**Kick-off: vacuum lifter for flat panels**

A rental firm that supplies joiners' shops and panel yards wants a vacuum lifter that hangs on a crane hook and is guided by hand. Its customers now sling coated boards and sheet metal, which marks the faces and ties up two people. Hirers are often untrained, and units come back knocked and dusty. We plan 150 a year.

**Work**
- Lift 1000 kg, horizontal only. Loads are stiff and airtight, from 550 x 1000 mm up to 1.6 m wide.
- Be ready to lift within 10 s of the operator's command.
- Keep the operator's hands at least 0.85 m from the hook's plumb line. The handle must take a 400 N push anywhere, sideways or down.
- Hang within 5 degrees of level when empty.

**Safety, to EN 13155**
- Hold twice the rated load at the vacuum where the alarm sounds.
- Hold the load for five minutes after a power cut, with the alarm still working.
- Release only by two deliberate actions.
- Take twice the rated load without lasting bend.

**Fits**
- Hook to DIN 15401 No. 1.6. Beyond the rated load, the crane leaves 150 kg for the lifter itself.
- 400 V three-phase, 50 Hz, from a 16 A outlet on the crane. There is no compressed air.
- The hoist's pendant must park at the handle.
- Storage bay: 2.0 m long, 1.0 m wide, 0.75 m high.

**Upkeep**
- Mains-voltage gear to IP54.
- Depot fitters with hand tools should change any filter or wearing part within an hour.

**Money and making**
Build cost is to stay under €3,200, with €60,000 for tooling. We are a sheet-metal and machining shop. Our deburring drum takes pieces up to 300 mm long; longer edges are brushed by hand, so keep those few.

---

**How much area a tonne needs**

I set the alarm at -0.7 bar. Twice 9.81 kN at 70 kPa needs 0.28 m² of sealed area, and it must fit on a 550 x 1000 mm panel.

- One round plate of that area is 597 mm across inside its seal: too wide.
- Four round cups are 299 mm each. Two by two they span 598 mm, and in a row 1196 mm.
- Two cups are 422 mm each. With about 41 mm of seal all round they need 1008 mm.

One oblong plate does fit. It is 444 x 872 mm with 167 mm corners, about 473 x 904 mm over seal and buckle. With the sponge squashed, 0.30 m² stays sealed: 0.30 x 70 kPa = 21 kN, a factor of 2.1.

Eight rubber pads, 22 mm thick, stop the 33 mm sponge at two thirds of its height and carry the clamping force. The sponge is glued over its whole back, and a welded strip keeps the vacuum from drawing it inward. A rubber rim under a stainless band only guards it.

**A vacuum source without compressed air**

An ejector is out, since there is no air line. A side-channel blower reaches about -0.3 bar and would need 0.65 m², more than the smallest panel has. That leaves a dry vane pump, limited to -0.85 bar by a relief valve.

The 80 mm bore holds a 68 mm rotor, 5.9 mm off centre, so a vane stands out by up to 11.9 mm. The torque is 0.085 N/mm² x 11.9 x 54.9 mm x 40 mm = 2.2 N m, plus about 0.2 N m of vane friction. A 0.37 kW motor at 1370 rpm gives 2.58 N m through a jaw coupling. That is about 7% over an estimate, so not shown to be enough: the current at -0.85 bar must be measured, and above the rated 1.1 A a larger motor fitted. The rotor's side load is 0.085 x 68 x 55 = 318 N, which is small for two 6203 bearings.

A fan on the coupling blows air through 38 ducts in the iron cylinder and out through the hood.

**Surviving a power cut**

At -0.33 bar the plate just holds 1000 kg. From -0.7 bar it may therefore lose 0.37 bar. The space under the plate is only about 6 litres, which allows 0.37 x 6 / 5 = 0.4 l/min of leakage over five minutes. A 32 litre reservoir raises that to 2.8 l/min, a fair allowance for a scuffed seal. A check valve shuts off the stopped pump.

The reservoir also makes the grip quick. Opened at -0.85 bar onto 9 litres of air, which shrink to 6 as the sponge gives, it pulls the plate to about -0.64 bar at once. The pump, estimated at 10 m³/h, reaches -0.7 bar about 3 s later.

**Flat walls under vacuum**

A round tank would stand high or take up the deck. A wedge of 4 mm sheet fits under the hook and gives the arm a wall to bolt to, but flat walls bend. Unstayed, the 492 x 370 mm back would see about 300 MPa at -0.85 bar, too much for S235. Three internal stays leave 159 mm as the widest bay in back, front and roof: 0.085 x 159² / (2 x 4²) = 67 MPa. The end walls, 215 mm wide inside, reach 123 MPa by the same sum, which S235 still takes. The middle stay also backs the arm.

**The load path to the hook**

The plate is 12 mm S235. Hung from bolts 564 mm apart, it sags about 0.9 mm under the full load; 8 mm plate would sag 3 mm. Two welded bars take four M12 bolts from a pair of 50 x 50 x 6 angles, which carry a 6 mm deck.

A 22 mm round bar is bent into an A-shaped bail and welded to both angles and the reservoir's back. Its crown has a 29 mm inside radius for the hook. At 11 kN the legs' side pull of 3.6 kN acts 33 mm off the crown's axis. With the tight bend allowed for, that gives about 150 MPa. Doubled, it is 300 MPa, so the bail is S355; S235 would yield.

**An arm that is also a pipe**

The valve belongs at the operator's hand. A valve at the reservoir would need a linkage or a solenoid, and a solenoid ties the release to wiring that hirers can damage. I put a slide valve on the arm and use the arm itself, a 40 x 40 x 2 mm tube, as the duct from the reservoir.

The weak section is the 30 mm feed hole. A 400 N side push acts 871 mm away: 348 N m on 1,680 mm³ is 207 MPa, even ignoring the socket welded into the hole. S235 would leave only about an eighth in hand, so the arm is S355.

The sleeve moves 17 mm. A trigger out of reach of the hand on the sleeve locks both ends of its travel. It swings across the stroke, so pushing the sleeve cannot lift it. A spring of 34 to 44 N drives the sleeve toward suction, so it does not rest halfway. Venting takes an estimated 70 N.

**Hanging level**

The pump sits behind the hook but only partly balances the handle. Six steel plates, 9.4 kg together, sit 400 mm behind the hook and add 37 N m. Slots in the deck give them 15 mm of adjustment each way. It is dead weight, but cheaper than moving the machinery.

**Where the money goes**

At 150 a year the cost aim favours laser-cut sheet, sawn bar and welding for the structure. The trim plates use the same 12 mm sheet as the suction plate. Pieces are kept under 300 mm where possible; the deck, feet, reservoir shell and ends, and front panel need brushing by hand.

Tooling is spent on the seals, the pump hood, the electrical box, the battery case and one casting pattern. The shields are cut from continuous-cast iron. The fan and its cowl are sintered nylon, which needs no mould. Motor, bearings, coupling, filters, check and relief valves, hoses and switches are bought.

**Air, wires and alarm**

Air runs from the plate past the gauge and a dust filter to the valve, then through the arm to the reservoir. A second filter guards the check valve and pump. Hoses are wire-reinforced, 16 mm bore at the plate and reservoir feed, 13 mm at the valve and pump; the pump's is polyurethane for heat.

The sounder calls unless a closed contact silences it, so a broken switch wire or torn sensing tube sets it off. A 12 V battery keeps it alive without mains.

**Building and servicing**

Frame and handle are welded and coated separately. The plate gets its seal and hose while it lies open. The pump slides into the frame from the side and is screwed from below, then the frame is bolted to the plate. Handle, panel, box and the other hoses follow.

For new vanes, the hood, bearing cap, shaft bolt and front shield come off. Two screws in the sled hold the bell and motor while the long tie screws are out.

**Check against the brief**

- Payload and factor of two: met by calculation, 2.1 at -0.7 bar. The margin is thin: at -0.65 bar the factor is down to 2.0. A vacuum switch set to close at -0.7 bar would open again, and sound the alarm, only at a slightly weaker vacuum, so this one is set to open at -0.7 bar. The opening point is to be tested. The switch closes nearer the relief valve's -0.85 bar, and the 10 s are to be tested up to that point.
- Smallest panel: met, 473 x 904 mm. Widest: met, edge 0.8 m out, front bar 1.22 m.
- Ready in 10 s: not shown. The estimated pump takes 8 s to -0.8 bar but 12 s to -0.85, so the switch must close by -0.8 bar. The first lift also waits about 22 s for the reservoir; the buyer is to be asked.
- Five-minute hold: to be tested.
- Alarm without mains: provided by the battery; to be tested.
- Hands 0.85 m out: met at the handle, about 0.95 m at the pendant holder's near end and 1.22 m at the front bar. Missed at the main switch, about 0.4 m out. It is turned before the lift, but unless the rental firm allows that, it must move to the handle.
- 400 N on the handle: arm and loop pass by calculation, at 207 and about 120 MPa. The reservoir's front wall, which a sideways push bends between the stays, is to be worked out and tested; a flange pad reaching the outer stays would relieve it.
- Level within 5 degrees: estimated at 2; to be tested.
- Two-action release: met.
- Double load without lasting bend: to be tested. The feet's lower legs are the weak spot. Each bolt pulls 2.75 kN at 18 mm from the web, about 140 MPa over a 60 mm width. Doubled, this simple sum gives 280 MPa, and S235 would yield. The feet are therefore S355 like the bail, at slightly more cost; the test stays.
- Mass: met. The pieces add up to about 130 kg, of the 150 kg allowed.
- Hook: met, a 22 mm bar in a 45 mm mouth. Pendant: met, strapped into a 208 mm trough. Supply: 1.2 A of 16 A, but the alarm's charger needs a neutral; a five-pole outlet has yet to be confirmed.
- Storage: met, 1.71 x 0.90 x 0.64 m with the trim plates fully back.
- IP54: gasketed box and glands; to be tested. Motor and plug carry no rating yet and must be ordered to IP54. The 12 V battery case has an open vent and does not reach it.
- Service in an hour: to be tested for filters and vanes; missed for the sponge and the support pads, whose adhesive must cure. So the plate is also supplied complete as a spare part, with both already cured. The depot keeps one and swaps it whole at the four M12 bolts, the hose and the sensing tube. That costs the rental firm a second plate, which it hasn't agreed to yet, and the swap is to be timed.
- Cost: not costed, neither the €3,200 nor the tooling's €60,000; both need quotes before release. Flat-cut structure, few moulds and standard bought parts serve it.

design.py (build123d, millimetres) builds the pieces and their assembly, and ends with product, the parts list, where each made piece names the folder of its shop programs. Its other words: bodies: what moves as one, the first standing still; joins: how the copies of a body hold; joints: a tree, each at 0 in the pose drawn; after: joints that move first; holds_by: the pair that keeps a setting, or hand, or load; loose: taken away before the rest moves; stops: copies that meet at the end of a range; followers: pushed along until they touch; springs: their two ends; cables: drawn only; order: each copy with the way it comes from, and how far; show: about six seconds of the product at work; tube: a soft hose that may be pinched shut; part_of: the larger machine; yearly: how many are made in a year; spec: the ratings, loads, sizes and flows of such a product; turn: leaves its place by turning; drives: what moves each axis; tools: tool points with their payload. Part 1 of 4:

FILE: design.py
"""Crane-hung vacuum lifter for 1000 kg: one oval plate, a wedge-shaped reservoir, a dry vane pump and a loop handle.

The lifter's own origin lies on the load's face, plumb under the bail; x runs along the handle arm.
"""
import math

from build123d import *


# Threads: major diameter, pitch, tap drill. Pipe threads are ISO 228.
M3, M4, M5, M6 = (3, 0.5, 2.5), (4, 0.7, 3.3), (5, 0.8, 4.2), (6, 1, 5)
M8, M10, M12 = (8, 1.25, 6.8), (10, 1.5, 8.5), (12, 1.75, 10.2)
M8_FINE = (8, 1, 7)
G18, G14, G38, G12 = (9.728, 0.907, 8.8), (13.157, 1.337, 11.8), (16.662, 1.337, 15.25), (20.955, 1.814, 19)
RUN_OUT = 3  # pitches of drilled hole under a blind thread
CLEAR = {M3: 3.4, M4: 4.5, M5: 5.5, M6: 6.6, M8: 9, M10: 11, M12: 13.5}  # ISO 273
LEAD_IN = 0.5
EDGE_BREAK = 0.25  # on the open cut edges of pieces too large for the tumbler; brushed by hand before welding and coating
CLINCH_HOLE = 5.4
DRAFT = 1
INSIDE_R, ROOT_R = 1.5, 1  # where the walls of hood, case and lid meet, and at the roots of the hood's ribs
LID_PILOT, LID_GRIP, LID_SEAT = 2.7, 11.5, 3  # for 3.5 mm thread-forming screws

# The load and its pallet
PALLET = (600, 800, 135)
PALLET_AT = (15, 40)
LOAD = (545, 1000, 19)
LOAD_AT = (-3, -20)

# Suction plate and seal
PLATE_W, PLATE_L, PLATE_R, PLATE_T = 444, 872, 167, 12
PLATE_Z = 33  # underside
PLATE_TOP = PLATE_Z + PLATE_T
PORT_X = 165  # suction port, near the edge so that its hose clamp can be reached
SENSE_AT = (170, 70)  # tapping for the vacuum switch
RIM_WALL, RIM_LAP, RIM_T, RIM_R = 7, 22, 6, 4
BACKING_IN, BACKING_T, BACKING_H, BACKING_GAP = 30, 3, 10, 6  # the welded strip that backs the sponge against the vacuum
RIM_TIGHT = 0.5  # the band draws the rim so far onto the plate's rounded ends; the rim guards the sponge, and seals nothing
SEAL_SECTION = [(-BACKING_IN, PLATE_Z), (11, PLATE_Z), (15, 22), (12, 12), (-2, 0), (-14, 0), (-28, 12), (-BACKING_IN, 18)]  # out from the plate's edge, height
BAND_H, BAND_T, BAND_Z, BAND_GAP, BUCKLE_X = 10, 0.8, 35, 4, 32
BAND_OUT = RIM_WALL - 0.04
PAD_D, PAD_T = 80, 22  # 80 Shore A; they stop the sponge at two thirds of its height
PADS = [(x, y) for x in (-105, 105) for y in (-300, -100, 100, 300)]
SEAL_TRAVEL = PLATE_Z - PAD_T
BAR_W, BAR_H, BAR_L, BOLT_X, BOLT_Y = 25, 35, 215, 90, 282
BAR_HOLE, BAR_HOLE_AT = 9, (22, -4)  # x and z in its side

# Frame
FOOT_A, FOOT_T, FOOT_REAR, LEFT_FRONT, RIGHT_FRONT = 50, 6, -205, 249, 160
FOOT_Z = PLATE_TOP + BAR_H
FOOT_HOLES = [(-112, 282), (172, 297), (218, 297)]
WEB_HOLE, WEB_HOLE_AT = 4, (-107, 44)  # x and z in the left foot's web
DECK_W, DECK_T, DECK_REAR = 528, 6, -230
FOOT_Y = DECK_W / 2 - FOOT_T
DECK_Z = FOOT_Z + FOOT_A
DECK_TOP = DECK_Z + DECK_T
TANK_W, WALL, TANK_FRONT, APRON_Z = 500, 4, 234, 112
EAVE_X, EAVE_Z, ROOF_ANGLE, ROOF_R = -10, 525, 30, 12
STAY_PITCH = 85  # three stays; the middle one backs the arm
SIDE_PORT = (197, 203)  # x, z
BACK_PORT = (200, 430)  # y, z
DRAIN_AT = (195, 150)  # just behind the apron, where a key reaches it
SOCKET_D, SOCKET_L, SOCKET_PROUD, SOCKET_HOLE = 30, 20, 2, 30.25
BAIL_D, BAIL_R, BAIL_ANGLE, BAIL_PEAK = 22, 40, 33, 662
BAIL_Y = DECK_W / 2 + BAIL_D / 2
TANK_BACK = BAIL_D / 2
NOTCH_OUTLINE, NOTCH_R = [(-5, -20), (12.5, -20), (41, 17), (-5, 17)], 11.5  # down the roof from the eave, out from the bail's axis
POST_W, POST_T, POST_H = 30, 15, 84
SHELF_W, SHELF_L, SHELF_H, SHELF_T, SHELF_R, SHELF_Z = 90, 275, 20, 3, 4, 350
TRIM_A, TRIM_T, TRIM_PLATES, TRIM_X, TRIM_SHIFT, TRIM_BOLTS = 130, 12, 6, -400, 15, 70  # they balance the arm, so that the empty lifter hangs level
TRIM_AT = (TRIM_X, (DECK_W - TRIM_A) / 2)

# Handle
ARM_A, ARM_WALL, ARM_R, ARM_L, ARM_RISE, ARM_Z = 40, 2, 4, 936, 4, 152
FLANGE_W, FLANGE_H, FLANGE_T, FLANGE_PAD_T, FLANGE_BOLTS = 110, 76, 10, 15, (80, 48)
FEED_S, BLOCK_S, VALVE_S = 91, 307, 806  # along the arm
LOOP_D, LOOP_WALL, LOOP_R, LOOP_S = 26.9, 2, 54, 962
LOOP_HALF = [(0, 45, 0), (-26, 302, 0), (-170, 267, 0), (-222, 187, 88)]
NOSE_L, NOSE_TIP = 22, 31
HOLDER_WEB, HOLDER_WING, HOLDER_FLARE, HOLDER_L, HOLDER_T, HOLDER_R, HOLDER_CORNER = 22, 17, 50, 208, 2, 2, 3
HOLDER_ROLL, HOLDER_AT, HOLDER_SEAM = 12, 134, 4
HOLDER_SLOT, HOLDER_SLOT_AT, HOLDER_PITCH, HOLDER_SLOTS = (3, 26), 11, 33, 6
CUSHION = (17, 196, 5)
STRAP_W, STRAP_T, STRAP_AT = 25, 1.5, (-62, 42)
BLOCK_W, BLOCK_H, BLOCK_L, BLOCK_BORE_Z, BLOCK_Y, AIRWAY = 30, 35, 54, 14, 3, 12
BLOCK_TAP, GAUGE_TAP = 14, 13

# Slide valve, measured along its stem from the socket's face
STEM_D, STEM_L, COLLAR_D, COLLAR_L, COLLAR_AF, STEM_THREAD = 22, 125, 30, 6, 27, 14
STEM_PLAY, STEM_TAP, THREAD_LEAD, STEM_TAPER = 0.06, 12, 1.5, 1
STROKE = 17
SLEEVE_D, SLEEVE_L, EDGE, SKIRT_BORE, SKIRT_L = 37, 110, 1, 30, 12
SLEEVE_Z = COLLAR_L  # at vent; at suction it stands a stroke further out
MARK_W, MARK_DEPTH, MARK_ENDS = 2, 0.6, (44, 106)  # the line along its top
CROSS_D, CROSS_AT, BORE_ENDS = 6, (64.5, 79.5), (67.5, 76.5)
WAIST_D, WAIST_L, WAIST_RAMP = 20.8, 6.4, 1.6  # at each ring of cross holes, so that their edges never touch an O-ring
ORING_CORD, GROOVE_D, GROOVE_W, ORING_AT = 2.5, 26.4, 3.4, (33, 66)
CHAMBERS = [(38, 62), (70, 82)]  # the second one vents
VENT_D, VENT_AT, VENT_ANGLE = 5, 76, 30
LATCH_AT, LATCH_L, LATCH_D, CAM = 6, 9.5, 30, (1.2, 4)  # the catch's groove, and the ramp for the switch, which the catch runs down before the valve seals
CLIP_D, CLIP_W, CLIP_T = 21, 1.3, 1.2  # DIN 471
CLIP_Z = SLEEVE_Z + STROKE + SLEEVE_L - SKIRT_L
GUIDE_AT, GUIDE_L, GUIDE_W, GUIDE_FLOOR, GUIDE_SEAT, GUIDE_SPOT = 90, STROKE + 1, 4.3, 9.3, 17.8, 8
RETURN_BORE, RETURN_D, RETURN_WIRE, RETURN_L, RETURN_FREE, RETURN_COILS = 27, 26, 1.7, 28, 105, 9  # 44 N at vent, 34 N at suction

# Catch and switch on the arm's far face: x toward the reservoir, y up, z along the stem
CATCH_T, CATCH_Z, CATCH_PIVOT, CATCH_HOLE, CATCH_SWING = 8, 12.7, (-32, -24), 8.1, 8
CATCH_TOP = -15.2
SPRING_AT, SPRING_D, SPRING_WIRE, SPRING_L, SPRING_FREE, SPRING_COILS = (-57, -27), 10, 1.2, 18, 26.5, 7  # 14 N at the finger to move the catch, 20 N to free it
SPRING_BORE, SPRING_NOTCH = 10.5, 12
CATCH_OUTLINE = [(9, CATCH_TOP), (-26, CATCH_TOP), (SPRING_AT[0] + SPRING_NOTCH / 2, -20), (SPRING_AT[0] + SPRING_NOTCH / 2, SPRING_AT[1]), (SPRING_AT[0] - SPRING_NOTCH / 2, SPRING_AT[1]),
                 (SPRING_AT[0] - SPRING_NOTCH / 2, -20), (-100, -20), (-100, -34), (-86, -28), (-70, -34), (-28, -34), (9, -22)]
BRACKET_A, BRACKET_X, BRACKET_Y, BRACKET_STEP, BRACKET_TOP = 30, (-66, -21), -4, 11, 24
PIN_D, PIN_L, PIN_THREAD = 8, 10, 11  # ISO 7379
LIMIT_Z, LIMIT_TILT, LIMIT_PRESS, LIMIT_BODY = 10, 20, 1, (2, 38)  # the body's ends are measured from the plunger's tip
LUG_AT, LUG_W, LUG_H, LUG_PLATE = 27, 16, 20, 6

# Vane pump: z along the shaft toward the grille, from the cylinder's front face
PUMP_AT = (-105, -182, 238)
CYL_L, CYL_BORE, ROTOR_D, ECCENTRIC, END_PLAY = 55, 80, 68, 5.9, 0.05
CYL_OUTLINE = (80, -68, 84, 97, 8)  # half width, bottom, shoulder, crown, corner
CAST_STOCK = 2.5
TIES = [(0, 56), (-36, -43), (36, -43)]
DOWELS = [(24, 50), (-22, -50)]
DOWEL_D, DOWEL_L, DOWEL_HOLE = 5, 35, 9  # two meet in each hole of the cylinder, so that neither can sink in
DOWEL_SLOT = (6, 5.02)  # in each shield, for the lower dowel
INLET_AT, INLET_SEAT, INLET_BORE = (-33, -27), 92, 10  # x, z
EYE_AT, EYE_SEAT = (-58, -42), 87
INLET_SPOT, EYE_SPOT = 26, 30
INLET_TAP, EYE_TAP, MOUNT_TAP, SHAFT_TAP, PORT_TAP, CAP_TAP, TIE_TAP, POST_TAP = 13, 15, 18, 16, 12, 8, 17, 14
RELIEF_AT, EXHAUST_AT, PORT_W, PORT_DEPTH = (-50, 48), (49, -3), 8, 12
INLET_ARC, EXHAUST_ARC = (135, 80), (42, -38)  # start and sweep round the bore; a vane always stands between the two
VANE_T, VANE_H, VANE_OFFSET, VANE_SLOT, VANE_ROOT = 4, 30, 12, 4.1, 0.5
SHIELD_T, SHIELD_HOLE, FRONT_SHIELD, FRONT_SHIELD_Y = 22, 19.7, (132, 130, 14), 5
BEARING_BORE, BEARING_D, BEARING_W, BEARING_RELIEF = 17, 40, 12, 32  # 6203-2RS
RELIEF_DEPTH, SPIGOT_PLAY, KEY_TIGHT = 1.5, 0.1, 0.02
CAP_GAP, CAP_SPOT = 0.3, 57  # the front bearing stands so far proud of its seat, so that the cap clamps it
SHOULDER_D, DRIVE_D, DRIVE_END = 19.5, 14, -105
REAR_JOURNAL, FRONT_JOURNAL = 17.01, 16.99  # m5 and g5; the front ring is clamped, and slides off when the vanes are changed
SHIM_D, SHIM_T = 24, 1  # DIN 988; the pack is chosen to share the end play evenly
WAVE_BORE, WAVE_D, WAVE_T, WAVE_H, WAVE_FREE = 33.2, 39.6, 0.5, 1.9, 3.55  # its 70 N take up the bearings' own play
KEY_W, KEY_L, KEY_DEPTH, KEY_Z = 5, 20, 3, -93  # DIN 6885
CAP_D, CAP_T, CAP_PCD, CAP_RECESS, CAP_POST, CAP_L = 55, 14, 48, 10.5, 14, 40
BELL_D, BELL_BORE, BELL_L, BELL_FLOOR, SPIGOT_L = 130, 96, 74, 10, 3
MOTOR_SPIGOT, MOTOR_PCD, MOTOR_D, MOTOR_L, MOTOR_SHAFT = 70, 85, 138, 213, 30  # IEC 71 B14
MOTOR_Z = -CYL_L - SHIELD_T - BELL_L
HUB_D, HUB_L, SPIDER_T, SET_AT = 40, 25, 16, -12
FAN_D, FAN_EYE, FAN_HUB, FAN_BORE, FAN_BLADES, FAN_LEAN, FAN_WALL, FAN_SCREW = 94, 68, 46, 40.2, 24, 35, 2, 16
FAN_Z, FAN_H = DRIVE_END + HUB_L, 26
INTAKE_D, INTAKE_Z, INTAKE_ANGLES = 11, (-116, -130), range(-45, 226, 18)  # too small for a finger
WINDOW_W, WINDOW_L, WINDOW_ARCS = 20, 30, [(-31, 71), (109, 211)]  # the fan's outlets, between the tie screws
COWL_L, COWL_INSET, COWL_WALL, COWL_PLAY = 52, 0.4, 2, 0.6
DUCT_D, DUCT_RING, DUCT_ANGLES = 11, 56, (-36, -22, 20, 35, 50, 76, 105, 153, 167, 181, 195, 209)  # they miss the ports, dowels and tie screws
DUCT_SIDE, DUCT_TOP, DUCT_PITCH = 71, 76, 14
HOOD_L, HOOD_WALL, HOOD_FRONT, HOOD_BOSS, HOOD_SEAT = 70, 2.5, 3, 18, 4.5
HOOD_ROWS = [(0, CYL_OUTLINE), (35, (78.5, -64, 82, 92.5, 7)), (HOOD_L, (76, -56, 78, 81, 6))]
LOUVRE_PITCH, LOUVRE_H, LOUVRES = 11.5, 5, 10
SLED, SLED_T = (150, 176), 4
SLED_SCREWS, SLED_TAP, SLED_SPACER = (-92, -134), 11, 12  # they hold bell and motor while the tie screws are out
MOUNT_X, MOUNT_Z, MOUNT_H, MOUNT_NUT = 55, (-27, -165), 30, (13, 10)

# Front panel and electrical box: x to the operator's right, y up, z toward him
PANEL_H, PANEL_T, PANEL_Z, PANEL_SCREWS, SPACER_D, SPACER_L = 167, 2, 281.5, (482, 151), 12, 10
BOX_W, BOX_H, BOX_BASE, BOX_LID, BOX_WALL, BOX_AT = 190, 140, 56, 40, 3, (-141, -4.5)
BOX_POSTS, BOX_CORNER = (178, 128), 12.5
TONGUE_W, TONGUE_H, REBATE_W, REBATE_H, LID_FOAM = 1.6, 1, 2, 2, 1.5  # the gasket in the lid is squeezed by a third
FOOT_D, FOOT_H, FLOOR_FOAM, FLOOR_FOAM_W = 10, 2, 3, 5  # and so is the one between the floor and the panel
BOX_SCREWS, FRAME_SCREWS = [(-30, -28), (-76, -2)], [(80, -2), (32, 58)]  # into the panel, and through it into the frame
EARTH_AT, EARTH_SLOT = (7, -56), (30, 14)  # the floor is open there, so that the earth screw clamps bare metal only
LUG_T, LOCK_T = 0.8, 1.2
SWITCH_AT, SWITCH_BODY, SWITCH_SCREWS = (-33, -5), (45, 80, 62), (70, 104)
GLAND_AT, SENSOR_AT, LIMIT_GLAND_AT = (20, 38), (44, 18), (-45, 44)  # y and z in the right wall
SOUNDER_AT, MOTOR_GLAND_AT, BATTERY_GLAND_AT = (-66, 19), (-37, 20), (-12, 20)  # x and z in the lower wall
SOUNDER_THREAD = (22, 1)
SUPPLY_AT, STRIP_AT, BOARD_AT, BOSS_H = (48, -37), (16, 28), (-44, 34), 6
BOARD, BOARD_HOLES = (76, 50, 1.6), (68, 42)

# Battery case of the alarm
CASE_AT, CASE_FOOT, CASE_MOUTH, CASE_H, CASE_R, CASE_WALL = (-195, 85), (135, 100), (163, 123), 163, 10, 3
CASE_BOLT_X, CASE_POSTS = 56, [(75, -55), (75, 55)]
CASE_LID, CASE_SKIRT, CASE_CROWN = (166, 126), 52, 11
BADGE = (44, 22, 1)  # the raised oval on the lid
CASE_FIELD = (130, 90, 0.8)  # sunk inside the lid's border
CASE_RIM, CASE_LEDGE = (8, 1), (38, 66, 1.2)  # the rim's height, the ledge's foot and where it runs out; last, how far each stands proud
BATTERY, TAB_PITCH, TAB_LIFT, TAB_Z = (94, 65, 151), 45, 5, 122  # it stands on end
BATTERY_ROOM = 0.7  # under the lid's tube, so that the lid seats on the case over the tallest battery
CASE_CABLE, CASE_HOLE, CASE_VENT, CASE_VENT_Z = (52, 145), 12.2, 4, 45  # the gland, and the lid's vent for the battery's gas

# Hoses: bore, outside, and the points that each passes between its two tails
BIG_HOSE, SMALL_HOSE, RIB_PITCH, RIB_H = (16, 23), (13, 19), 8, 0.6
TAIL_HEX, TAIL_L, ELBOW_K, ELBOW_REACH, ELBOW_TAIL = 8, 31, 24, 30, 24
LONG_NIPPLE, STREET_K, STREET_REACH, CHECK_L, SEAL_RING_T = 32, 25, 22, 40, 2
FEED_WAY = [(203, -335, 184), (248, -382, 150), (315, -376, 131), (363, -312, 128), (374, -245, 135), (364, -165, 149)]
PLATE_WAY = [(550, -100, 191), (514, -116, 159), (468, -109, 124), (418, -79, 100), (365, -39, 88), (290, -3, 81)]
VALVE_WAY = [(668, 92, 251), (708, 87, 222), (744, 78, 190), (782, 78, 159), (828, 89, 141), (880, 116, 138), (935, 155, 151)]
PUMP_WAY = [(-70, 66, 494), (-70, 19, 473), (-70, -30, 438), (-76, -72, 385)]
COIL_WAY = [(285, 2, 286), (294, 26, 240), (305, 47, 168), (328, 47, 75), (348, 50, 24), (352, 90, 14), (335, 140, 30), (305, 171, 86),
            (285, 160, 161), (270, 151, 242), (264, 146, 304)]
COIL_D, COIL_PITCH = 21, 9.5
CORD_D, MOTOR_CABLE_D, SMALL_CABLE_D = 8.5, 7, 5  # PUR 5G1, which the plug's terminals and grip take; 4G0.75; 2 x 0.75
TIE_MOUNT, TIE_LIFT = 20, 7
TUBE_TIE, ARM_TIES = (72, 150), (110, 440, 670)  # y and z on the apron; along the arm

UP, DOWN = (Align.CENTER, Align.CENTER, Align.MIN), (Align.CENTER, Align.CENTER, Align.MAX)
CUT = Mode.SUBTRACT


def tan(degrees):
    return math.tan(math.radians(degrees))


def cos(degrees):
    return math.cos(math.radians(degrees))


def sin(degrees):
    return math.sin(math.radians(degrees))


def grid(width, height):
    return [(i * width / 2, j * height / 2) for j in (-1, 1) for i in (-1, 1)]


def roof_z(x, inset=0):
    """Height of the roof's outer face, or of a face that lies so far inside it."""
    return EAVE_Z - (x - EAVE_X) * tan(ROOF_ANGLE) - inset / cos(ROOF_ANGLE)


def sunk(diameter, depth):
    """A plain hole, down from the current locations."""
    Cylinder(diameter / 2, depth, align=DOWN, mode=CUT)


def tapped(size, depth):
    """A blind thread and its run-out, down from the current locations."""
    sunk(size[0], depth)
    sunk(size[2], depth + RUN_OUT * size[1])


def cored(diameter, depth):
    """A moulded hole, down from the current locations; the diameter is that of its floor."""
    Cone(diameter / 2, diameter / 2 + depth * tan(DRAFT * 0.6), depth, align=DOWN, mode=CUT)


def boss(diameter, height):
    """A moulded boss, up from the current locations or down if its height is negative; the diameter is that of its tip."""
    radii = (diameter / 2 + abs(height) * tan(DRAFT), diameter / 2)
    Cone(*(radii if height > 0 else radii[::-1]), abs(height), align=UP if height > 0 else DOWN)


def hexagon(across, z0, z1):
    with BuildSketch(Plane.XY.offset(z0)) as sketch:
        RegularPolygon(across / 2, 6, major_radius=False)
    extrude(sketch.sketch, amount=z1 - z0)


def turned(outline, mode=Mode.ADD):
    """Revolves (radius, z) points about z."""
    with BuildSketch(Plane.XZ) as sketch:
        Polygon(*outline, align=None)
    revolve(sketch.sketch, Axis.Z, mode=mode)


def sharp_edges(solid):
    """The edges along which two faces meet at an angle."""
    sides = {edge: [face.normal_at(edge @ 0.5) for face in solid.faces() if edge in face.edges()] for edge in solid.edges()}
    return ShapeList(edge for edge, normals in sides.items() if normals[0].get_angle(normals[-1]) > 15)


def creases(hollow):
    """Where the walls of a moulding meet inside it; the rim of its mouth, the hollow's largest level face, is left out."""
    rim = hollow.faces().filter_by(Plane.XY).sort_by(SortBy.AREA)[-1].edges()
    return [edge for edge in sharp_edges(hollow) if edge not in rim]


def cut_outline(plate):
    """The outer edges of both faces of a flat piece."""
    return ShapeList(edge for face in plate.faces().filter_by(Plane.XY) for edge in face.outer_wire().edges())


def bent_path(corners, radius):
    """Straights through the corners, joined by bends of one radius."""
    corners = [Vector(c) for c in corners]
    with BuildLine() as path:
        here = corners[0]
        for before, corner, after in zip(corners, corners[1:], corners[2:]):
            into, out = (corner - before).normalized(), (after - corner).normalized()
            reach = radius * tan(into.get_angle(out) / 2)
            Line(here, corner - into * reach)
            here = corner + out * reach
            TangentArc(corner - into * reach, here, tangent=into)
        Line(here, corners[-1])
    return path.wire()


def bent_stock(corners, radius, diameter, wall=0):
    path = bent_path(corners, radius)
    with BuildPart() as stock:
        with BuildSketch(Plane(corners[0], z_dir=Vector(corners[1]) - Vector(corners[0]))) as section:
            Circle(diameter / 2)
            if wall:
                Circle(diameter / 2 - wall, mode=CUT)
        sweep(section.sketch, path)
    return stock.part


def oval_ring(section):
    """A section, given as (out from the plate's edge, z), led round the plate."""
    with BuildSketch() as plan:
        RectangleRounded(PLATE_W, PLATE_L, PLATE_R)
    with BuildPart() as ring:
        with BuildSketch(Plane.XZ) as sketch:
            with Locations((PLATE_W / 2, 0)):
                add(section)
        sweep(sketch.sketch, plan.wire())
    return ring.part


# ---------------------------------------------------------------- suction plate

def make_suction_plate():
    with BuildPart() as plate:
        with BuildSketch():
            RectangleRounded(PLATE_W, PLATE_L, PLATE_R)
            with Locations((PORT_X, 0)):
                Circle(G12[0] / 2, mode=CUT)
            with Locations(SENSE_AT):
                Circle(G18[0] / 2, mode=CUT)
        extrude(amount=PLATE_T)
    return plate.part


def make_plate_bar():
    with BuildPart() as bar:
        Box(BAR_L, BAR_W, BAR_H)
        with GridLocations(2 * BOLT_X, 0, 2, 1):
            Hole(M12[0] / 2)
        with Locations(Location((BAR_HOLE_AT[0], 0, BAR_HOLE_AT[1]), (90, 0, 0))):
            Cylinder(BAR_HOLE / 2, BAR_W, mode=CUT)
    return bar.part


def rim_section():
    """An angle that laps the plate's edge."""
    top, low = PLATE_TOP + RIM_T, PLATE_Z
    with BuildSketch() as section:
        Polygon((-RIM_TIGHT, low), (RIM_WALL, low), (RIM_WALL, top), (-RIM_LAP, top), (-RIM_LAP, PLATE_TOP), (-RIM_TIGHT, PLATE_TOP), align=None)
        fillet(section.vertices().group_by(Axis.Y)[-1], RIM_R)
    return section.sketch


def seal_section():
    """A sponge bead with a closed skin: it bulges under the band and narrows to the line that touches first."""
    with BuildSketch() as section:
        Polygon(*SEAL_SECTION[::-1], align=None)
        fillet(section.vertices().filter_by_position(Axis.Y, 5, 27.5), 12)
        fillet(section.vertices().group_by(Axis.Y)[0], 10)
    return section.sketch


def make_seal_rim():
    return oval_ring(rim_section())


def make_seal_ring():
    return oval_ring(seal_section())


def make_seal_strip():
    with BuildPart() as strip:
        with BuildSketch():
            for inset, mode in ((BACKING_IN, Mode.ADD), (BACKING_IN + BACKING_T, CUT)):
                RectangleRounded(PLATE_W - 2 * inset, PLATE_L - 2 * inset, PLATE_R - inset, mode=mode)
            with Locations((0, PLATE_L / 2 - BACKING_IN)):
                Rectangle(BACKING_GAP, 4 * BACKING_T, mode=CUT)
        extrude(amount=BACKING_H)
    return strip.part


def make_seal_band():
    with BuildPart() as band:
        with BuildSketch():
            for out, mode in ((BAND_OUT + BAND_T, Mode.ADD), (BAND_OUT, CUT)):
                RectangleRounded(PLATE_W + 2 * out, PLATE_L + 2 * out, PLATE_R + out, mode=mode)
            with Locations((BUCKLE_X, -PLATE_L / 2)):
                Rectangle(BAND_GAP, 4 * RIM_WALL, mode=CUT)
        extrude(amount=BAND_H)
    return band.part


def make_buckle():
    """Screw lock on the band's two ends; the band's outer face lies on y = 0."""
    with BuildPart() as buckle:
        with Locations((0, -1, 0)):
            Box(38, 2, BAND_H + 1)
        with Locations(Location((0, -5, 0), (0, 90, 0))):
            Cylinder(4.5, 32)
            Cylinder(2.5, 22, align=UP)
    return buckle.part


def make_support_pad():
    with BuildPart() as pad:
        Cylinder(PAD_D / 2, PAD_T, align=UP)
    return pad.part


def make_strainer():
    with BuildPart() as strainer:
        hexagon(24, 0, 4)
        Cylinder(G12[0] / 2, 9, align=DOWN)
        with Locations((0, 0, 3)):
            sunk(16, 12)
        with GridLocations(3, 3, 4, 4):
            Hole(1.1)
    return strainer.part


# ---------------------------------------------------------------- frame and reservoir

def foot_holes(side, front):
    """x, y and diameter: two for the plate's bolts, and the spare ones."""
    holes = [(-BOLT_X, BOLT_Y, M12), (BOLT_X, BOLT_Y, M12), *[(x, y, M8) for x, y in FOOT_HOLES if x < front]]
    return [(x, side * (y - FOOT_Y), CLEAR[size]) for x, y, size in holes]


def foot(side, front, web_holes=()):
    """An angle with its corner on the x axis and its lower leg turned to that side."""
    with BuildPart() as angle:
        with Locations(((front + FOOT_REAR) / 2, 0, 0)):
            across = Align.MIN if side > 0 else Align.MAX
            Box(front - FOOT_REAR, FOOT_A, FOOT_T, align=(Align.CENTER, across, Align.MIN))
            Box(front - FOOT_REAR, FOOT_T, FOOT_A, align=(Align.CENTER, across, Align.MIN))
        chamfer(angle.edges().sort_by_distance(((front + FOOT_REAR) / 2, side * FOOT_T, FOOT_T))[1:], EDGE_BREAK)  # all but the inside corner
        for x, y, diameter in foot_holes(side, front):
            with Locations((x, y, FOOT_T)):
                Hole(diameter / 2)
        for x, z in web_holes:
            with Locations(Location((x, 0, z), (90, 0, 0))):
                Cylinder(WEB_HOLE / 2, 2 * FOOT_T, mode=CUT)
    return angle.part


def make_left_foot():
    return foot(-1, LEFT_FRONT, [WEB_HOLE_AT])


def make_right_foot():
    return foot(1, RIGHT_FRONT)


def make_deck():
    front = TANK_FRONT - WALL
    with BuildPart() as deck:
        with BuildSketch() as plan:
            with Locations(((front + DECK_REAR) / 2, 0)):
                Rectangle(front - DECK_REAR, DECK_W)
            with Locations((TRIM_X - TRIM_A / 2, TRIM_AT[1])):  # a tongue for the trim plates
                Rectangle(DECK_REAR - TRIM_X + TRIM_A / 2, TRIM_A, align=(Align.MIN, Align.CENTER))
            fillet(plan.vertices().sort_by_distance((DECK_REAR, DECK_W / 2 - TRIM_A))[0], 40)
            fillet([*plan.vertices().group_by(Axis.X)[0], plan.vertices().sort_by_distance((DECK_REAR, -DECK_W / 2))[0]], 8)
            with Locations(TRIM_AT):
                with GridLocations(0, TRIM_BOLTS, 1, 2):
                    SlotCenterToCenter(2 * TRIM_SHIFT, CLEAR[M10], mode=CUT)
            with Locations(*[(PUMP_AT[0] + side * MOUNT_X, PUMP_AT[1] - z) for side in (-1, 1) for z in MOUNT_Z]):
                Circle(CLEAR[M8] / 2, mode=CUT)
            with Locations(DRAIN_AT):
                Circle(SOCKET_HOLE / 2, mode=CUT)
        extrude(amount=DECK_T)
        chamfer(cut_outline(deck.part).filter_by(lambda edge: edge.center().X < front - WALL), EDGE_BREAK)  # the front edge lies in a seam
    return deck.part


def make_trim_plate():
    with BuildPart() as plate:
        with BuildSketch():
            RectangleRounded(TRIM_A, TRIM_A, 8)
            with GridLocations(0, TRIM_BOLTS, 1, 2):
                Circle(CLEAR[M10] / 2, mode=CUT)
        extrude(amount=TRIM_T)
    return plate.part


NOTCH_Y = round((BAIL_PEAK - roof_z(0, WALL / 2)) * tan(BAIL_ANGLE))


def roof_notches():
    """They hug the bail's slanted legs; x runs down the roof from the eave."""
    with BuildSketch() as notches:
        with Locations((0, NOTCH_Y)):
            Polygon(*NOTCH_OUTLINE, align=None)
        fillet(notches.vertices().filter_by_position(Axis.X, 0, TANK_FRONT), NOTCH_R)
        mirror(about=Plane.XZ)
    return notches.sketch


def make_tank_shell():
    """Front wall and roof in one bend; the eave is notched for the bail."""
    inner = TANK_FRONT - WALL
    eave_under = (EAVE_X - WALL * sin(ROOF_ANGLE), EAVE_Z - WALL * cos(ROOF_ANGLE))
    with BuildPart() as shell:
        with BuildSketch(Plane.XZ) as side:
            Polygon((inner, APRON_Z), (TANK_FRONT, APRON_Z), (TANK_FRONT, roof_z(TANK_FRONT)), (EAVE_X, EAVE_Z), eave_under, (inner, roof_z(inner, WALL)), align=None)
            fillet(side.vertices().sort_by_distance((TANK_FRONT, roof_z(TANK_FRONT)))[0], ROOF_R + WALL)
            fillet(side.vertices().sort_by_distance((inner, roof_z(inner, WALL)))[0], ROOF_R)
        extrude(amount=TANK_W / 2, both=True)
        with BuildSketch(Location((EAVE_X, 0, EAVE_Z), (0, ROOF_ANGLE, 0))):
            add(roof_notches())
        extrude(amount=2 * WALL, both=True, mode=CUT)
        chamfer(sharp_edges(shell.part).filter_by(lambda edge: abs(edge.length - WALL) > 0.01), EDGE_BREAK)
    return shell.part


def tank_section(rear):
    """The reservoir's inside, seen along y, from x = rear to the front wall."""
    inner = TANK_FRONT - WALL
    with BuildSketch() as section:
        Polygon((rear, DECK_TOP), (inner, DECK_TOP), (inner, roof_z(inner, WALL)), (rear, roof_z(rear, WALL)), align=None)
        fillet(section.vertices().sort_by_distance((inner, roof_z(inner, WALL)))[0], ROOF_R)
    return section.sketch


def make_tank_end():
    with BuildPart() as end:
        with BuildSketch():
            add(tank_section(TANK_BACK))
            with Locations(SIDE_PORT):
                Circle(SOCKET_HOLE / 2, mode=CUT)
        extrude(amount=WALL)
        chamfer(cut_outline(end.part).group_by(Axis.X)[0], EDGE_BREAK)  # the other edges lie in seams
    return end.part


def make_tank_stay():
    middle = (TANK_BACK + TANK_FRONT) / 2
    with BuildPart() as stay:
        with BuildSketch():
            add(tank_section(TANK_BACK + WALL))
            with Locations((middle, DECK_TOP + 150)):
                RectangleRounded(135, 200, 50, mode=CUT)
            with Locations((middle, DECK_TOP)):
                Circle(15, mode=CUT)  # lets water reach the drain
        extrude(amount=WALL)
    return stay.part


def make_tank_back():
    with BuildPart() as back:
        with BuildSketch():
            with Locations((0, DECK_TOP)):
                Rectangle(TANK_W - 2 * WALL, roof_z(TANK_BACK + WALL, WALL) - DECK_TOP, align=(Align.CENTER, Align.MIN))
            with Locations(BACK_PORT):
                Circle(SOCKET_HOLE / 2, mode=CUT)
        extrude(amount=WALL)
    return back.part


def make_socket():
    """G1/2 weld socket, its outer face on z = 0."""
    with BuildPart() as socket:
        Cylinder(SOCKET_D / 2, SOCKET_L, align=DOWN)
        chamfer(socket.edges().filter_by(GeomType.CIRCLE), LEAD_IN)
        Hole(G12[0] / 2)
    return socket.part


BAIL_KNEE = BAIL_PEAK - BAIL_Y / tan(BAIL_ANGLE)
BAIL_CORNERS = [(0, -BAIL_Y, FOOT_Z + FOOT_T), (0, -BAIL_Y, BAIL_KNEE), (0, 0, BAIL_PEAK), (0, BAIL_Y, BAIL_KNEE), (0, BAIL_Y, FOOT_Z + FOOT_T)]


def make_bail():
    """The crown takes a DIN 15401 hook up to No. 1.6."""
    return bent_stock(BAIL_CORNERS, BAIL_R, BAIL_D)


def make_corner_post():
    with BuildPart() as post:
        Box(POST_T, POST_W, POST_H, align=UP)
    return post.part


def make_shelf():
    with BuildPart() as shelf:
        with BuildSketch(Plane.YZ) as section:
            Rectangle(SHELF_W, SHELF_H, align=(Align.CENTER, Align.MAX))
            fillet(section.vertices().group_by(Axis.Y)[-1], SHELF_R + SHELF_T)
            with Locations((0, -SHELF_T)):
                RectangleRounded(SHELF_W - 2 * SHELF_T, 2 * SHELF_H, SHELF_R, align=(Align.CENTER, Align.MAX), mode=CUT)
        extrude(amount=-SHELF_L)
        with Locations((CASE_AT[0] - TANK_BACK, 0, 0)):
            with GridLocations(2 * CASE_BOLT_X, 0, 2, 1):
                Hole(CLEAR[M5] / 2)
    return shelf.part


def flange(thickness, hole):
    with BuildPart() as plate:
        with BuildSketch():
            RectangleRounded(FLANGE_W, FLANGE_H, 8)
            with GridLocations(*FLANGE_BOLTS, 2, 2):
                Circle(hole / 2, mode=CUT)
        extrude(amount=thickness)
    return plate.part


def make_flange_pad():
    return flange(FLANGE_PAD_T, M10[0])


def make_spacer():
    with BuildPart() as spacer:
        Cylinder(SPACER_D / 2, SPACER_L, align=DOWN)
        chamfer(spacer.edges().filter_by(GeomType.CIRCLE), LEAD_IN)
        Hole(M5[0] / 2)
    return spacer.part


# ---------------------------------------------------------------- handle

def make_arm_flange():
    return flange(FLANGE_T, CLEAR[M10])


def make_arm():
    """The tube is also the duct from the reservoir to the valve."""
    with BuildPart() as arm:
        with BuildSketch(Plane.YZ.offset(ARM_L)):
            RectangleRounded(ARM_A, ARM_A, ARM_R)
            RectangleRounded(ARM_A - 2 * ARM_WALL, ARM_A - 2 * ARM_WALL, ARM_R - ARM_WALL, mode=CUT)
        extrude(amount=-ARM_L - ARM_A)
        split(bisect_by=Plane((0, 0, 0), z_dir=(cos(ARM_RISE), 0, -sin(ARM_RISE))))
        with Locations(Location((FEED_S, -ARM_A / 2, 0), (90, 0, 0)), Location((VALVE_S, ARM_A / 2, 0), (-90, 0, 0))):
            sunk(SOCKET_HOLE, 2 * ARM_WALL)
    return arm.part


def make_arm_nose():
    """Shuts the arm and beds the loop."""
    with BuildPart() as nose:
        with BuildSketch():
            Polygon((0, -ARM_A / 2), (NOSE_L, -NOSE_TIP / 2), (NOSE_L, NOSE_TIP / 2), (0, ARM_A / 2), align=None)
            with Locations((LOOP_S - ARM_L, 0)):
                Circle(LOOP_D / 2 + 0.05, mode=CUT)
        extrude(amount=ARM_A / 2, both=True)
    return nose.part


LOOP_CORNERS = [(x, -y, z) for x, y, z in LOOP_HALF[::-1]] + LOOP_HALF


def make_loop():
    return bent_stock(LOOP_CORNERS, LOOP_R, LOOP_D, LOOP_WALL)


def make_tube_plug():
    with BuildPart() as plug:
        Cylinder(LOOP_D / 2, 4, align=UP)
        fillet(plug.edges().group_by(Axis.Z)[-1], 1.6)
        Cylinder(LOOP_D / 2 - LOOP_WALL - 1.2, 13, align=DOWN)
        with Locations(*[(0, 0, -3 * k) for k in range(1, 5)]):
            Cylinder(LOOP_D / 2 - LOOP_WALL + 0.3, 0.9)
        sunk(LOOP_D - 2 * LOOP_WALL - 5.6, 13)
    return plug.part


def on_wing(along, inset=0):
    """(x, z) on the holder's right wing, so far from its corner and so far inside its outer face."""
    return (HOLDER_WEB / 2 + along * cos(HOLDER_FLARE) - inset * sin(HOLDER_FLARE), along * sin(HOLDER_FLARE) + inset * cos(HOLDER_FLARE))


def make_pendant_holder():
    """A trough for the hoist's pendant, with slots for its straps in both wings."""
    half = [on_wing(0), on_wing(HOLDER_WING), on_wing(HOLDER_WING, HOLDER_T), on_wing(HOLDER_T * tan(HOLDER_FLARE / 2), HOLDER_T)]
    with BuildPart() as holder:
        with BuildSketch(Plane.XZ) as section:
            Polygon(*half, *[(-x, z) for x, z in half[::-1]], align=None)
            outer, inner = section.vertices().group_by(Axis.Y)[:2]
            fillet(outer, HOLDER_R + HOLDER_T)
            fillet(inner, HOLDER_R)
        extrude(amount=HOLDER_L / 2, both=True)
        fillet(holder.edges().filter_by(lambda edge: abs(edge.length - HOLDER_T) < 0.01 and abs(edge.center().X) > HOLDER_WEB / 2 + HOLDER_R), HOLDER_CORNER)
        x, z = on_wing(HOLDER_SLOT_AT)
        with BuildSketch(*[Location((side * x, 0, z), (0, -side * HOLDER_FLARE, 0)) for side in (-1, 1)]):
            with GridLocations(0, HOLDER_PITCH, 1, HOLDER_SLOTS):
                SlotOverall(HOLDER_SLOT[1], HOLDER_SLOT[0], rotation=90)
        extrude(amount=HOLDER_T, mode=CUT)
    return holder.part


HOLDER_TUBE = (-on_wing(HOLDER_SEAM, -LOOP_D / 2)[0], on_wing(HOLDER_SEAM, -LOOP_D / 2)[1])  # the loop's axis, under the left wing


def make_cushion():
    with BuildPart() as cushion:
        with BuildSketch():
            RectangleRounded(*CUSHION[:2], 1)
        extrude(amount=CUSHION[2])
    return cushion.part


def strap(corners, tube=False):
    """Hook-and-loop tape round the holder, with room in front for the hoist's pendant."""
    with BuildSketch() as inside:
        Polygon(*corners, align=None)
        if tube:
            with Locations(HOLDER_TUBE):
                Circle(LOOP_D / 2)
    with BuildPart() as tape:
        with BuildSketch(Plane.XZ):
            add(offset(inside.sketch, STRAP_T, mode=Mode.PRIVATE))
            add(inside.sketch, mode=CUT)
        extrude(amount=STRAP_W / 2, both=True)
    return tape.part


def make_upper_strap():
    return strap([(-HOLDER_WEB / 2, 0), on_wing(0), on_wing(HOLDER_WING + 2), (14, 27), (-12, 28), (-33, 20), (-35, 10)])


def make_lower_strap():
    return strap([(-18, -17), on_wing(0), (30, 14), (8, 25), (-16, 25), (-28, 17), (-36, -1)], tube=True)


def make_gauge_block():
    with BuildPart() as block:
        Box(BLOCK_W, BLOCK_L, BLOCK_H, align=UP)
        with Locations(*[Location((0, -side * BLOCK_L / 2, BLOCK_BORE_Z), (side * 90, 0, 0)) for side in (1, -1)]):
            tapped(G12, BLOCK_TAP)
            sunk(AIRWAY, BLOCK_L)
        with Locations((0, 0, BLOCK_H)):
            sunk(G14[0], GAUGE_TAP)
            sunk(G14[2], BLOCK_H - BLOCK_BORE_Z)
    return block.part


def make_gauge_stem():
    with BuildPart() as stem:
        Box(14, 14, GAUGE_C, align=UP)
        with Locations(Location((0, 0, GAUGE_C), (90, 0, 0))):
            Cylinder(GAUGE_D / 2 - 1, 42, mode=CUT)
        Cylinder(G14[0] / 2, 11, align=DOWN)
        Cylinder(2.5, 13, align=DOWN)
        sunk(2.5, 15)
    return stem.part


GAUGE_D, GAUGE_C, GAUGE_BACK, GAUGE_FRONT = 62, 40.5, 9.5, 18  # EN 837-1, size 63


def gauge_face(forward):
    return Plane((0, -forward, GAUGE_C), (1, 0, 0), (0, -1, 0))


def make_gauge_case():
    with BuildPart(gauge_face(-GAUGE_BACK)) as case:
        Cylinder(GAUGE_D / 2 - 1, GAUGE_BACK + GAUGE_FRONT, align=UP)
        fillet(case.edges().group_by(Axis.Y)[-1], 2)
        with Locations((0, 0, GAUGE_BACK + GAUGE_FRONT)):
            Cylinder(GAUGE_D / 2, 6, align=DOWN)
            sunk(GAUGE_D - 5, 5)
    return case.part


def make_gauge_dial():
    with BuildPart() as dial:
        with BuildSketch(gauge_face(GAUGE_FRONT - 5)):
            Circle(GAUGE_D / 2 - 2.6)
            with PolarLocations(24, 51, -45, 270, endpoint=True):
                Rectangle(2, 0.3, mode=CUT)
            with PolarLocations(23, 11, -45, 270, endpoint=True):
                Rectangle(4, 0.7, mode=CUT)
        extrude(amount=0.5)
    return dial.part


def make_gauge_hand():
    with BuildPart() as hand:
        with BuildSketch(gauge_face(GAUGE_FRONT - 4.3)):
            Circle(3)
            with Locations(Location((0, 0, 0), (0, 0, -135))):
                Polygon((-1.5, -8), (1.5, -8), (0.25, 22), (-0.25, 22), align=None)
        extrude(amount=0.5)
    return hand.part


FILTER_D, FILTER_TOP, FILTER_MOUTH, FILTER_REACH = 84, 33, -40, 47


def make_filter_can():
    """Inlet at the side, toward -y; outlet on top."""
    with BuildPart() as can:
        with Locations((0, 0, FILTER_MOUTH)):
            Cylinder(FILTER_D / 2, 68, align=UP)
        fillet(can.edges().group_by(Axis.Z)[-1], 6)
        with Locations((0, 0, FILTER_TOP)):
            Cylinder(13, 8, align=DOWN)
        with Locations(Location((0, -FILTER_REACH, 0), (90, 0, 0))):
            Cylinder(15, 14, align=DOWN)
        with Locations((0, 0, FILTER_MOUTH)):
            Cylinder(FILTER_D / 2 - 1.5, 62, align=UP, mode=CUT)
        with Locations(Location((0, -FILTER_REACH, 0), (90, 0, 0))):
            Cylinder(15, 14, align=DOWN)
            sunk(G12[0], 14)
        with Locations((0, 0, FILTER_TOP)):
            sunk(G38[0], 12)
    return can.part


def make_filter_lid():
    with BuildPart() as lid:
        turned([(0, -10), (38, -10), (45, -5), (45, 4), (FILTER_D / 2, 4), (FILTER_D / 2, -2), (0, -2)])
    return lid.part


def make_filter_seal():
    return ring(FILTER_D - 6, FILTER_D, 2.4)


def make_filter_cartridge():
    with BuildPart() as cartridge:
        with BuildSketch():
            Polygon(*[((30 if k % 2 else 23) * cos(7.5 * k), (30 if k % 2 else 23) * sin(7.5 * k)) for k in range(48)], align=None)
            Circle(18, mode=CUT)
        extrude(amount=64)
    return cartridge.part


def make_filter_clip():
    with BuildPart() as clip:
        with BuildSketch(Plane.XZ):
            Polygon((38, -11.5), (39, -11.5), (46.5, -6), (52, 12), (52, 30), (43.5, 42), (42, 42), (42, 32), (43.5, 32), (43.5, 39.5), (50.5, 29.5), (50.5, 12),
                    (45, -5), (38, -10), align=None)
        extrude(amount=4, both=True)
    return clip.part


# ---------------------------------------------------------------- slide valve

STEM_R = (STEM_D - STEM_PLAY) / 2
STEM_RELIEF = (4, 18)  # length, diameter
STEM_WAISTS = [[(STEM_R, z + WAIST_L / 2 + WAIST_RAMP), (WAIST_D / 2, z + WAIST_L / 2), (WAIST_D / 2, z - WAIST_L / 2), (STEM_R, z - WAIST_L / 2 - WAIST_RAMP)] for z in CROSS_AT]


def make_valve_stem():
    """Bored from both ends with a wall between; the sleeve bridges the wall or vents the outer bore."""
    with BuildPart() as stem:
        turned([(0, -STEM_THREAD), (G12[0] / 2 - THREAD_LEAD, -STEM_THREAD), (G12[0] / 2, THREAD_LEAD - STEM_THREAD), (G12[0] / 2, -STEM_RELIEF[0]), (STEM_RELIEF[1] / 2, -STEM_RELIEF[0]),
                (STEM_RELIEF[1] / 2, 0), (COLLAR_D / 2, 0), (COLLAR_D / 2, COLLAR_L), (STEM_R, COLLAR_L), (STEM_R, STEM_L - STEM_TAPER), (STEM_R - LEAD_IN, STEM_L), (0, STEM_L)])
        turned([(CLIP_D / 2, CLIP_Z), (STEM_D, CLIP_Z), (STEM_D, CLIP_Z + CLIP_W), (CLIP_D / 2, CLIP_Z + CLIP_W)], CUT)
        for waist in STEM_WAISTS:
            turned(waist, CUT)
        with Locations((0, 0, BORE_ENDS[0])):
            sunk(AIRWAY, STEM_L)
        with Locations((0, 0, STEM_L)):
            tapped(G38, STEM_TAP)
            sunk(AIRWAY, STEM_L - BORE_ENDS[1])
        with Locations(*[Location((0, 0, z), turn) for z in CROSS_AT for turn in ((90, 0, 0), (0, 90, 0))]):
            Cylinder(CROSS_D / 2, COLLAR_D, mode=CUT)
        with Locations((COLLAR_AF, 0, COLLAR_L / 2), (-COLLAR_AF, 0, COLLAR_L / 2)):
            Box(COLLAR_AF, COLLAR_D, COLLAR_L, mode=CUT)  # spanner flats
        with BuildSketch(Plane((-GUIDE_FLOOR, 0, SLEEVE_Z + GUIDE_AT + STROKE / 2), (0, 0, 1), (-1, 0, 0))):
            SlotCenterToCenter(GUIDE_L, GUIDE_W)
        extrude(amount=STEM_R, mode=CUT)
    return stem.part


SLEEVE_GROOVES = [(z - GROOVE_W / 2, z + GROOVE_W / 2) for z in ORING_AT] + CHAMBERS

def make_valve_sleeve():
    """Its spring drives it to suction, so that it rests nowhere between the two ends."""
    outside, skirt = SLEEVE_D / 2, SLEEVE_L - SKIRT_L
    with BuildPart() as sleeve:
        turned([(RETURN_BORE / 2, 0), (outside - CAM[0], 0), (outside, CAM[1]), (outside, LATCH_AT), (LATCH_D / 2, LATCH_AT), (LATCH_D / 2, LATCH_AT + LATCH_L), (outside, LATCH_AT + LATCH_L),
                (outside, SLEEVE_L - EDGE), (outside - EDGE, SLEEVE_L), (SKIRT_BORE / 2, SLEEVE_L), (SKIRT_BORE / 2, skirt), (STEM_D / 2 + LEAD_IN, skirt), (STEM_D / 2, skirt - LEAD_IN),
                (STEM_D / 2, RETURN_L + LEAD_IN), (STEM_D / 2 + LEAD_IN, RETURN_L), (RETURN_BORE / 2, RETURN_L)])
        for start, end in SLEEVE_GROOVES:
            with Locations((0, 0, end)):
                sunk(GROOVE_D, end - start)
        with BuildSketch(Plane((0, outside - MARK_DEPTH, sum(MARK_ENDS) / 2), (0, 0, 1), (0, 1, 0))):
            SlotCenterToCenter(MARK_ENDS[1] - MARK_ENDS[0], MARK_W)
        extrude(amount=MARK_DEPTH, mode=CUT)
        with Locations(Location((-GUIDE_SEAT, 0, GUIDE_AT), (0, -90, 0))):
            Cylinder(GUIDE_SPOT / 2, SLEEVE_D, align=UP, mode=CUT)
            sunk(M4[0], GUIDE_SEAT)
        with Locations(*[Rot(0, 0, side * VENT_ANGLE) * Location((0, 0, VENT_AT), (-90, 0, 0)) for side in (-1, 1)]):
            sunk(VENT_D, SLEEVE_D)
    return sleeve.part


def make_return_spring():
    return ring(RETURN_D - 2 * RETURN_WIRE, RETURN_D, RETURN_L)


def make_valve_catch():
    """A trigger beside the arm, out of reach of the hand on the sleeve: the other hand lifts it.

    Its blade stands behind the sleeve at suction and in the sleeve's groove at vent. It swings across the stroke, so no push on the sleeve can lift it.
    """
    with BuildPart() as catch:
        with BuildSketch() as outline:
            Polygon(*CATCH_OUTLINE, align=None)
            fillet(outline.vertices().group_by(Axis.X)[0], 3)
            fillet(outline.vertices().filter_by_position(Axis.X, -90, -68), 12)
            with Locations(CATCH_PIVOT):
                Circle(CATCH_HOLE / 2, mode=CUT)
        extrude(amount=CATCH_T)
    return catch.part


SPRING_TOP = (SPRING_AT[0], SPRING_AT[1] + SPRING_L, CATCH_Z + CATCH_T / 2)


def make_catch_bracket():
    """The ledge over the catch holds its spring and stops it both ways."""
    length, middle = BRACKET_X[1] - BRACKET_X[0], sum(BRACKET_X) / 2
    with BuildPart() as bracket:
        with Locations((middle, BRACKET_Y, -SOCKET_PROUD)):
            Box(length, BRACKET_A, SOCKET_PROUD + BRACKET_TOP, align=(Align.CENTER, Align.MAX, Align.MIN))
        with Locations((middle, CATCH_TOP, BRACKET_STEP)):
            Box(length, BRACKET_A, BRACKET_TOP, align=(Align.CENTER, Align.MAX, Align.MIN), mode=CUT)
        with Locations((*CATCH_PIVOT, BRACKET_STEP)):
            sunk(M6[0], BRACKET_A)
        with Locations(Location(SPRING_TOP, (90, 0, 0))):
            Cylinder(SPRING_BORE / 2, BRACKET_A, align=UP, mode=CUT)
    return bracket.part


def make_catch_pin():
    with BuildPart() as pin:
        turned([(0, -PIN_THREAD), (M6[0] / 2, -PIN_THREAD), (M6[0] / 2, -2.6), (2.3, -2.6), (2.3, 0), (PIN_D / 2, 0), (PIN_D / 2, PIN_L), (6.5, PIN_L), (6.5, PIN_L + 5.5), (0, PIN_L + 5.5)])
        with BuildSketch(Plane.XY.offset(PIN_L + 5.5)):
            RegularPolygon(2, 6, major_radius=False)
        extrude(amount=-3.3, mode=CUT)
    return pin.part


def make_catch_spring():
    return ring(SPRING_D - 2 * SPRING_WIRE, SPRING_D, SPRING_L)


def make_switch_lug():
    """Its thread lies on the z axis, and its foot toward -y."""
    with BuildPart() as lug:
        with BuildSketch():
            with Locations((0, -LIMIT_Z - SOCKET_PROUD)):
                Rectangle(LUG_W, LUG_H, align=(Align.CENTER, Align.MIN))
            Circle(M8_FINE[0] / 2, mode=CUT)
        extrude(amount=LUG_PLATE)
    return lug.part


def make_limit_switch():
    """The sleeve presses its plunger at vent only."""
    with BuildPart() as switch:
        with Locations((0, 0, LIMIT_BODY[1])):
            Cylinder(M8_FINE[0] / 2, LIMIT_BODY[1] - LIMIT_BODY[0], align=DOWN)
        Cylinder(2.05, 12, align=UP, mode=CUT)
    return switch.part


def make_limit_plunger():
    with BuildPart() as plunger:
        with Locations((0, 0, 2)):
            Sphere(2)
            Cylinder(2, 8, align=UP)
    return plunger.part


def make_oring():
    with BuildPart() as oring:
        Torus((STEM_D + ORING_CORD) / 2, ORING_CORD / 2)
    return oring.part


def make_circlip():
    with BuildPart() as clip:
        with BuildSketch():
            with Locations((0, 0.4)):
                Circle(CLIP_D / 2 + 2.4)
            with Locations((-3, -12.3), (3, -12.3)):
                Circle(2.2)
                Circle(1, mode=CUT)
            Circle(CLIP_D / 2, mode=CUT)
            Rectangle(1.4, CLIP_D, align=(Align.CENTER, Align.MAX), mode=CUT)
        extrude(amount=CLIP_T)
    return clip.part


# ---------------------------------------------------------------- vane pump

def crowned(outline, inset=0):
    """The pump's cross-section: flat sides and bottom under an arched top."""
    half, bottom, shoulder, crown, corner = outline
    half, bottom, shoulder, crown = half - inset, bottom + inset, shoulder - inset, crown - inset
    with BuildSketch() as section:
        with BuildLine():
            Polyline((-half, shoulder), (-half, bottom), (half, bottom), (half, shoulder))
            ThreePointArc((half, shoulder), (0, crown), (-half, shoulder))
        make_face()
        fillet(section.vertices(), corner - inset)
    return section.sketch


def on_bore(angle):
    return (CYL_BORE / 2 * cos(angle), CYL_BORE / 2 * sin(angle) - ECCENTRIC)


PORTS = [(INLET_ARC, RELIEF_AT, INLET_ARC[0]), (EXHAUST_ARC, EXHAUST_AT, sum(EXHAUST_ARC))]  # arc, gallery, where its link meets the bore

# Cooling air: in at the bell's intake holes, through the fan, the windows and the cowl, along these ducts, and out at the hood's louvres.
RING_DUCTS = [(DUCT_RING * cos(angle), DUCT_RING * sin(angle)) for angle in DUCT_ANGLES]  # through both shields too
DUCTS = [*RING_DUCTS, *[(side * DUCT_SIDE, k * DUCT_PITCH) for side in (-1, 1) for k in range(-4, 6)], *[(k * DUCT_PITCH, DUCT_TOP) for k in range(-1, 5)]]


def cylinder_casting(stock):
    """Its outside, drafted both ways from the middle, with that much stock on both faces and under the bottom."""
    half, bottom, *top = CYL_OUTLINE
    with BuildPart() as casting:
        with BuildSketch(Plane.XY.offset(-CYL_L / 2)):
            add(crowned((half, bottom - CAST_STOCK, *top)))
        extrude(amount=CYL_L / 2 + stock, both=True, taper=DRAFT)
        if not stock:
            split(bisect_by=Plane((0, bottom, 0), z_dir=(0, 1, 0)))
    return casting.part


def make_pump_cylinder():
    with BuildPart() as cylinder:
        add(cylinder_casting(0))
        with BuildSketch():
            with Locations((0, -ECCENTRIC)):
                Circle(CYL_BORE / 2)
            with Locations(*TIES):
                Circle(CLEAR[M8] / 2)
            with Locations(*DOWELS):
                Circle(DOWEL_D / 2)
            with Locations(*DUCTS):
                Circle(DUCT_D / 2)
        extrude(amount=-CYL_L, mode=CUT)
        with BuildSketch():
            for arc, gallery, link in PORTS:
                SlotArc(Edge.make_three_point_arc(*[on_bore(arc[0] + k * arc[1] / 2) for k in range(3)]), PORT_W)
                SlotCenterPoint((Vector(gallery) + Vector(on_bore(link))) / 2, gallery, PORT_W)
        extrude(amount=-PORT_DEPTH, mode=CUT)
        with Locations(Location((INLET_AT[0], INLET_SEAT, INLET_AT[1]), (-90, 0, 0))):
            Cylinder(INLET_SPOT / 2, 10, align=UP, mode=CUT)
            tapped(G38, INLET_TAP)
            sunk(INLET_BORE, INLET_SEAT)
        with Locations(Location((EYE_AT[0], EYE_SEAT, EYE_AT[1]), (-90, 0, 0))):
            Cylinder(EYE_SPOT / 2, 10, align=UP, mode=CUT)
            tapped(M8, EYE_TAP)
        with Locations(*[Location((side * MOUNT_X, CYL_OUTLINE[1], MOUNT_Z[0]), (90, 0, 0)) for side in (-1, 1)]):
            tapped(M8, MOUNT_TAP)
    return cylinder.part


BEARING_Z = SHIELD_T - BEARING_W  # from the cylinder's face
FRONT_SHOULDER, JOURNAL_END = BEARING_Z - SHIM_T, SHIELD_T - 0.8


def make_pump_rotor():
    rear = -CYL_L - BEARING_Z
    with BuildPart() as rotor:
        turned([(0, DRIVE_END), (DRIVE_D / 2 - LEAD_IN, DRIVE_END), (DRIVE_D / 2, DRIVE_END + LEAD_IN), (DRIVE_D / 2, DRIVE_END + HUB_L), (REAR_JOURNAL / 2 - LEAD_IN, DRIVE_END + HUB_L),
                (REAR_JOURNAL / 2, DRIVE_END + HUB_L + LEAD_IN), (REAR_JOURNAL / 2, rear), (SHOULDER_D / 2, rear), (SHOULDER_D / 2, END_PLAY - CYL_L), (ROTOR_D / 2, END_PLAY - CYL_L),
                (ROTOR_D / 2, -END_PLAY), (SHOULDER_D / 2, -END_PLAY), (SHOULDER_D / 2, FRONT_SHOULDER), (FRONT_JOURNAL / 2, FRONT_SHOULDER), (FRONT_JOURNAL / 2, JOURNAL_END - LEAD_IN),
                (FRONT_JOURNAL / 2 - LEAD_IN, JOURNAL_END), (0, JOURNAL_END)])
        with PolarLocations(0, 4):
            with Locations((VANE_ROOT, VANE_OFFSET, 0)):
                Box(ROTOR_D, VANE_SLOT, CYL_L, align=(Align.MIN, Align.CENTER, Align.MAX), mode=CUT)
        with BuildSketch(Plane((0, DRIVE_D / 2 - KEY_DEPTH, KEY_Z), (0, 0, 1), (0, 1, 0))):
            SlotOverall(KEY_L, KEY_W - KEY_TIGHT)
        extrude(amount=KEY_W, mode=CUT)
        with Locations((0, 0, JOURNAL_END)):
            tapped(M8, SHAFT_TAP)
    return rotor.part


def make_vane():
    """The middle of its round tip lies on the z axis."""
    with BuildPart() as vane:
        with BuildSketch(Plane.XY.offset(-END_PLAY)):
            Rectangle(VANE_H - VANE_T / 2, VANE_T, align=(Align.MAX, Align.CENTER))
            Circle(VANE_T / 2)
        extrude(amount=2 * END_PLAY - CYL_L)
    return vane.part


def vane_reach(angle):
    """How far along its slot a vane's tip stands when the slot points that way."""
    along, across = -ECCENTRIC * sin(angle), -ECCENTRIC * cos(angle)
    return along + math.sqrt(((CYL_BORE - VANE_T) / 2 - 0.02) ** 2 - (VANE_OFFSET - across) ** 2)


def bearing_seat(mouth, depth):
    """H7, down from z = mouth; the step bears on the outer ring alone."""
    with Locations((0, 0, mouth)):
        Cone(BEARING_D / 2, BEARING_D / 2 + LEAD_IN, LEAD_IN, align=DOWN, mode=CUT)
        sunk(BEARING_D, depth)
        sunk(BEARING_RELIEF, depth + RELIEF_DEPTH)
        sunk(SHIELD_HOLE, SHIELD_T)


def dowel_slot(side):
    """The lower dowel's slot points at the upper dowel. side: 1 in the front shield, -1 in the rear one."""
    upper, lower = (Vector(side * x, y) for x, y in DOWELS)
    with BuildSketch() as slot:
        with Locations(lower):
            SlotOverall(*DOWEL_SLOT, rotation=Vector(1, 0).get_angle(upper - lower))
    return slot.sketch
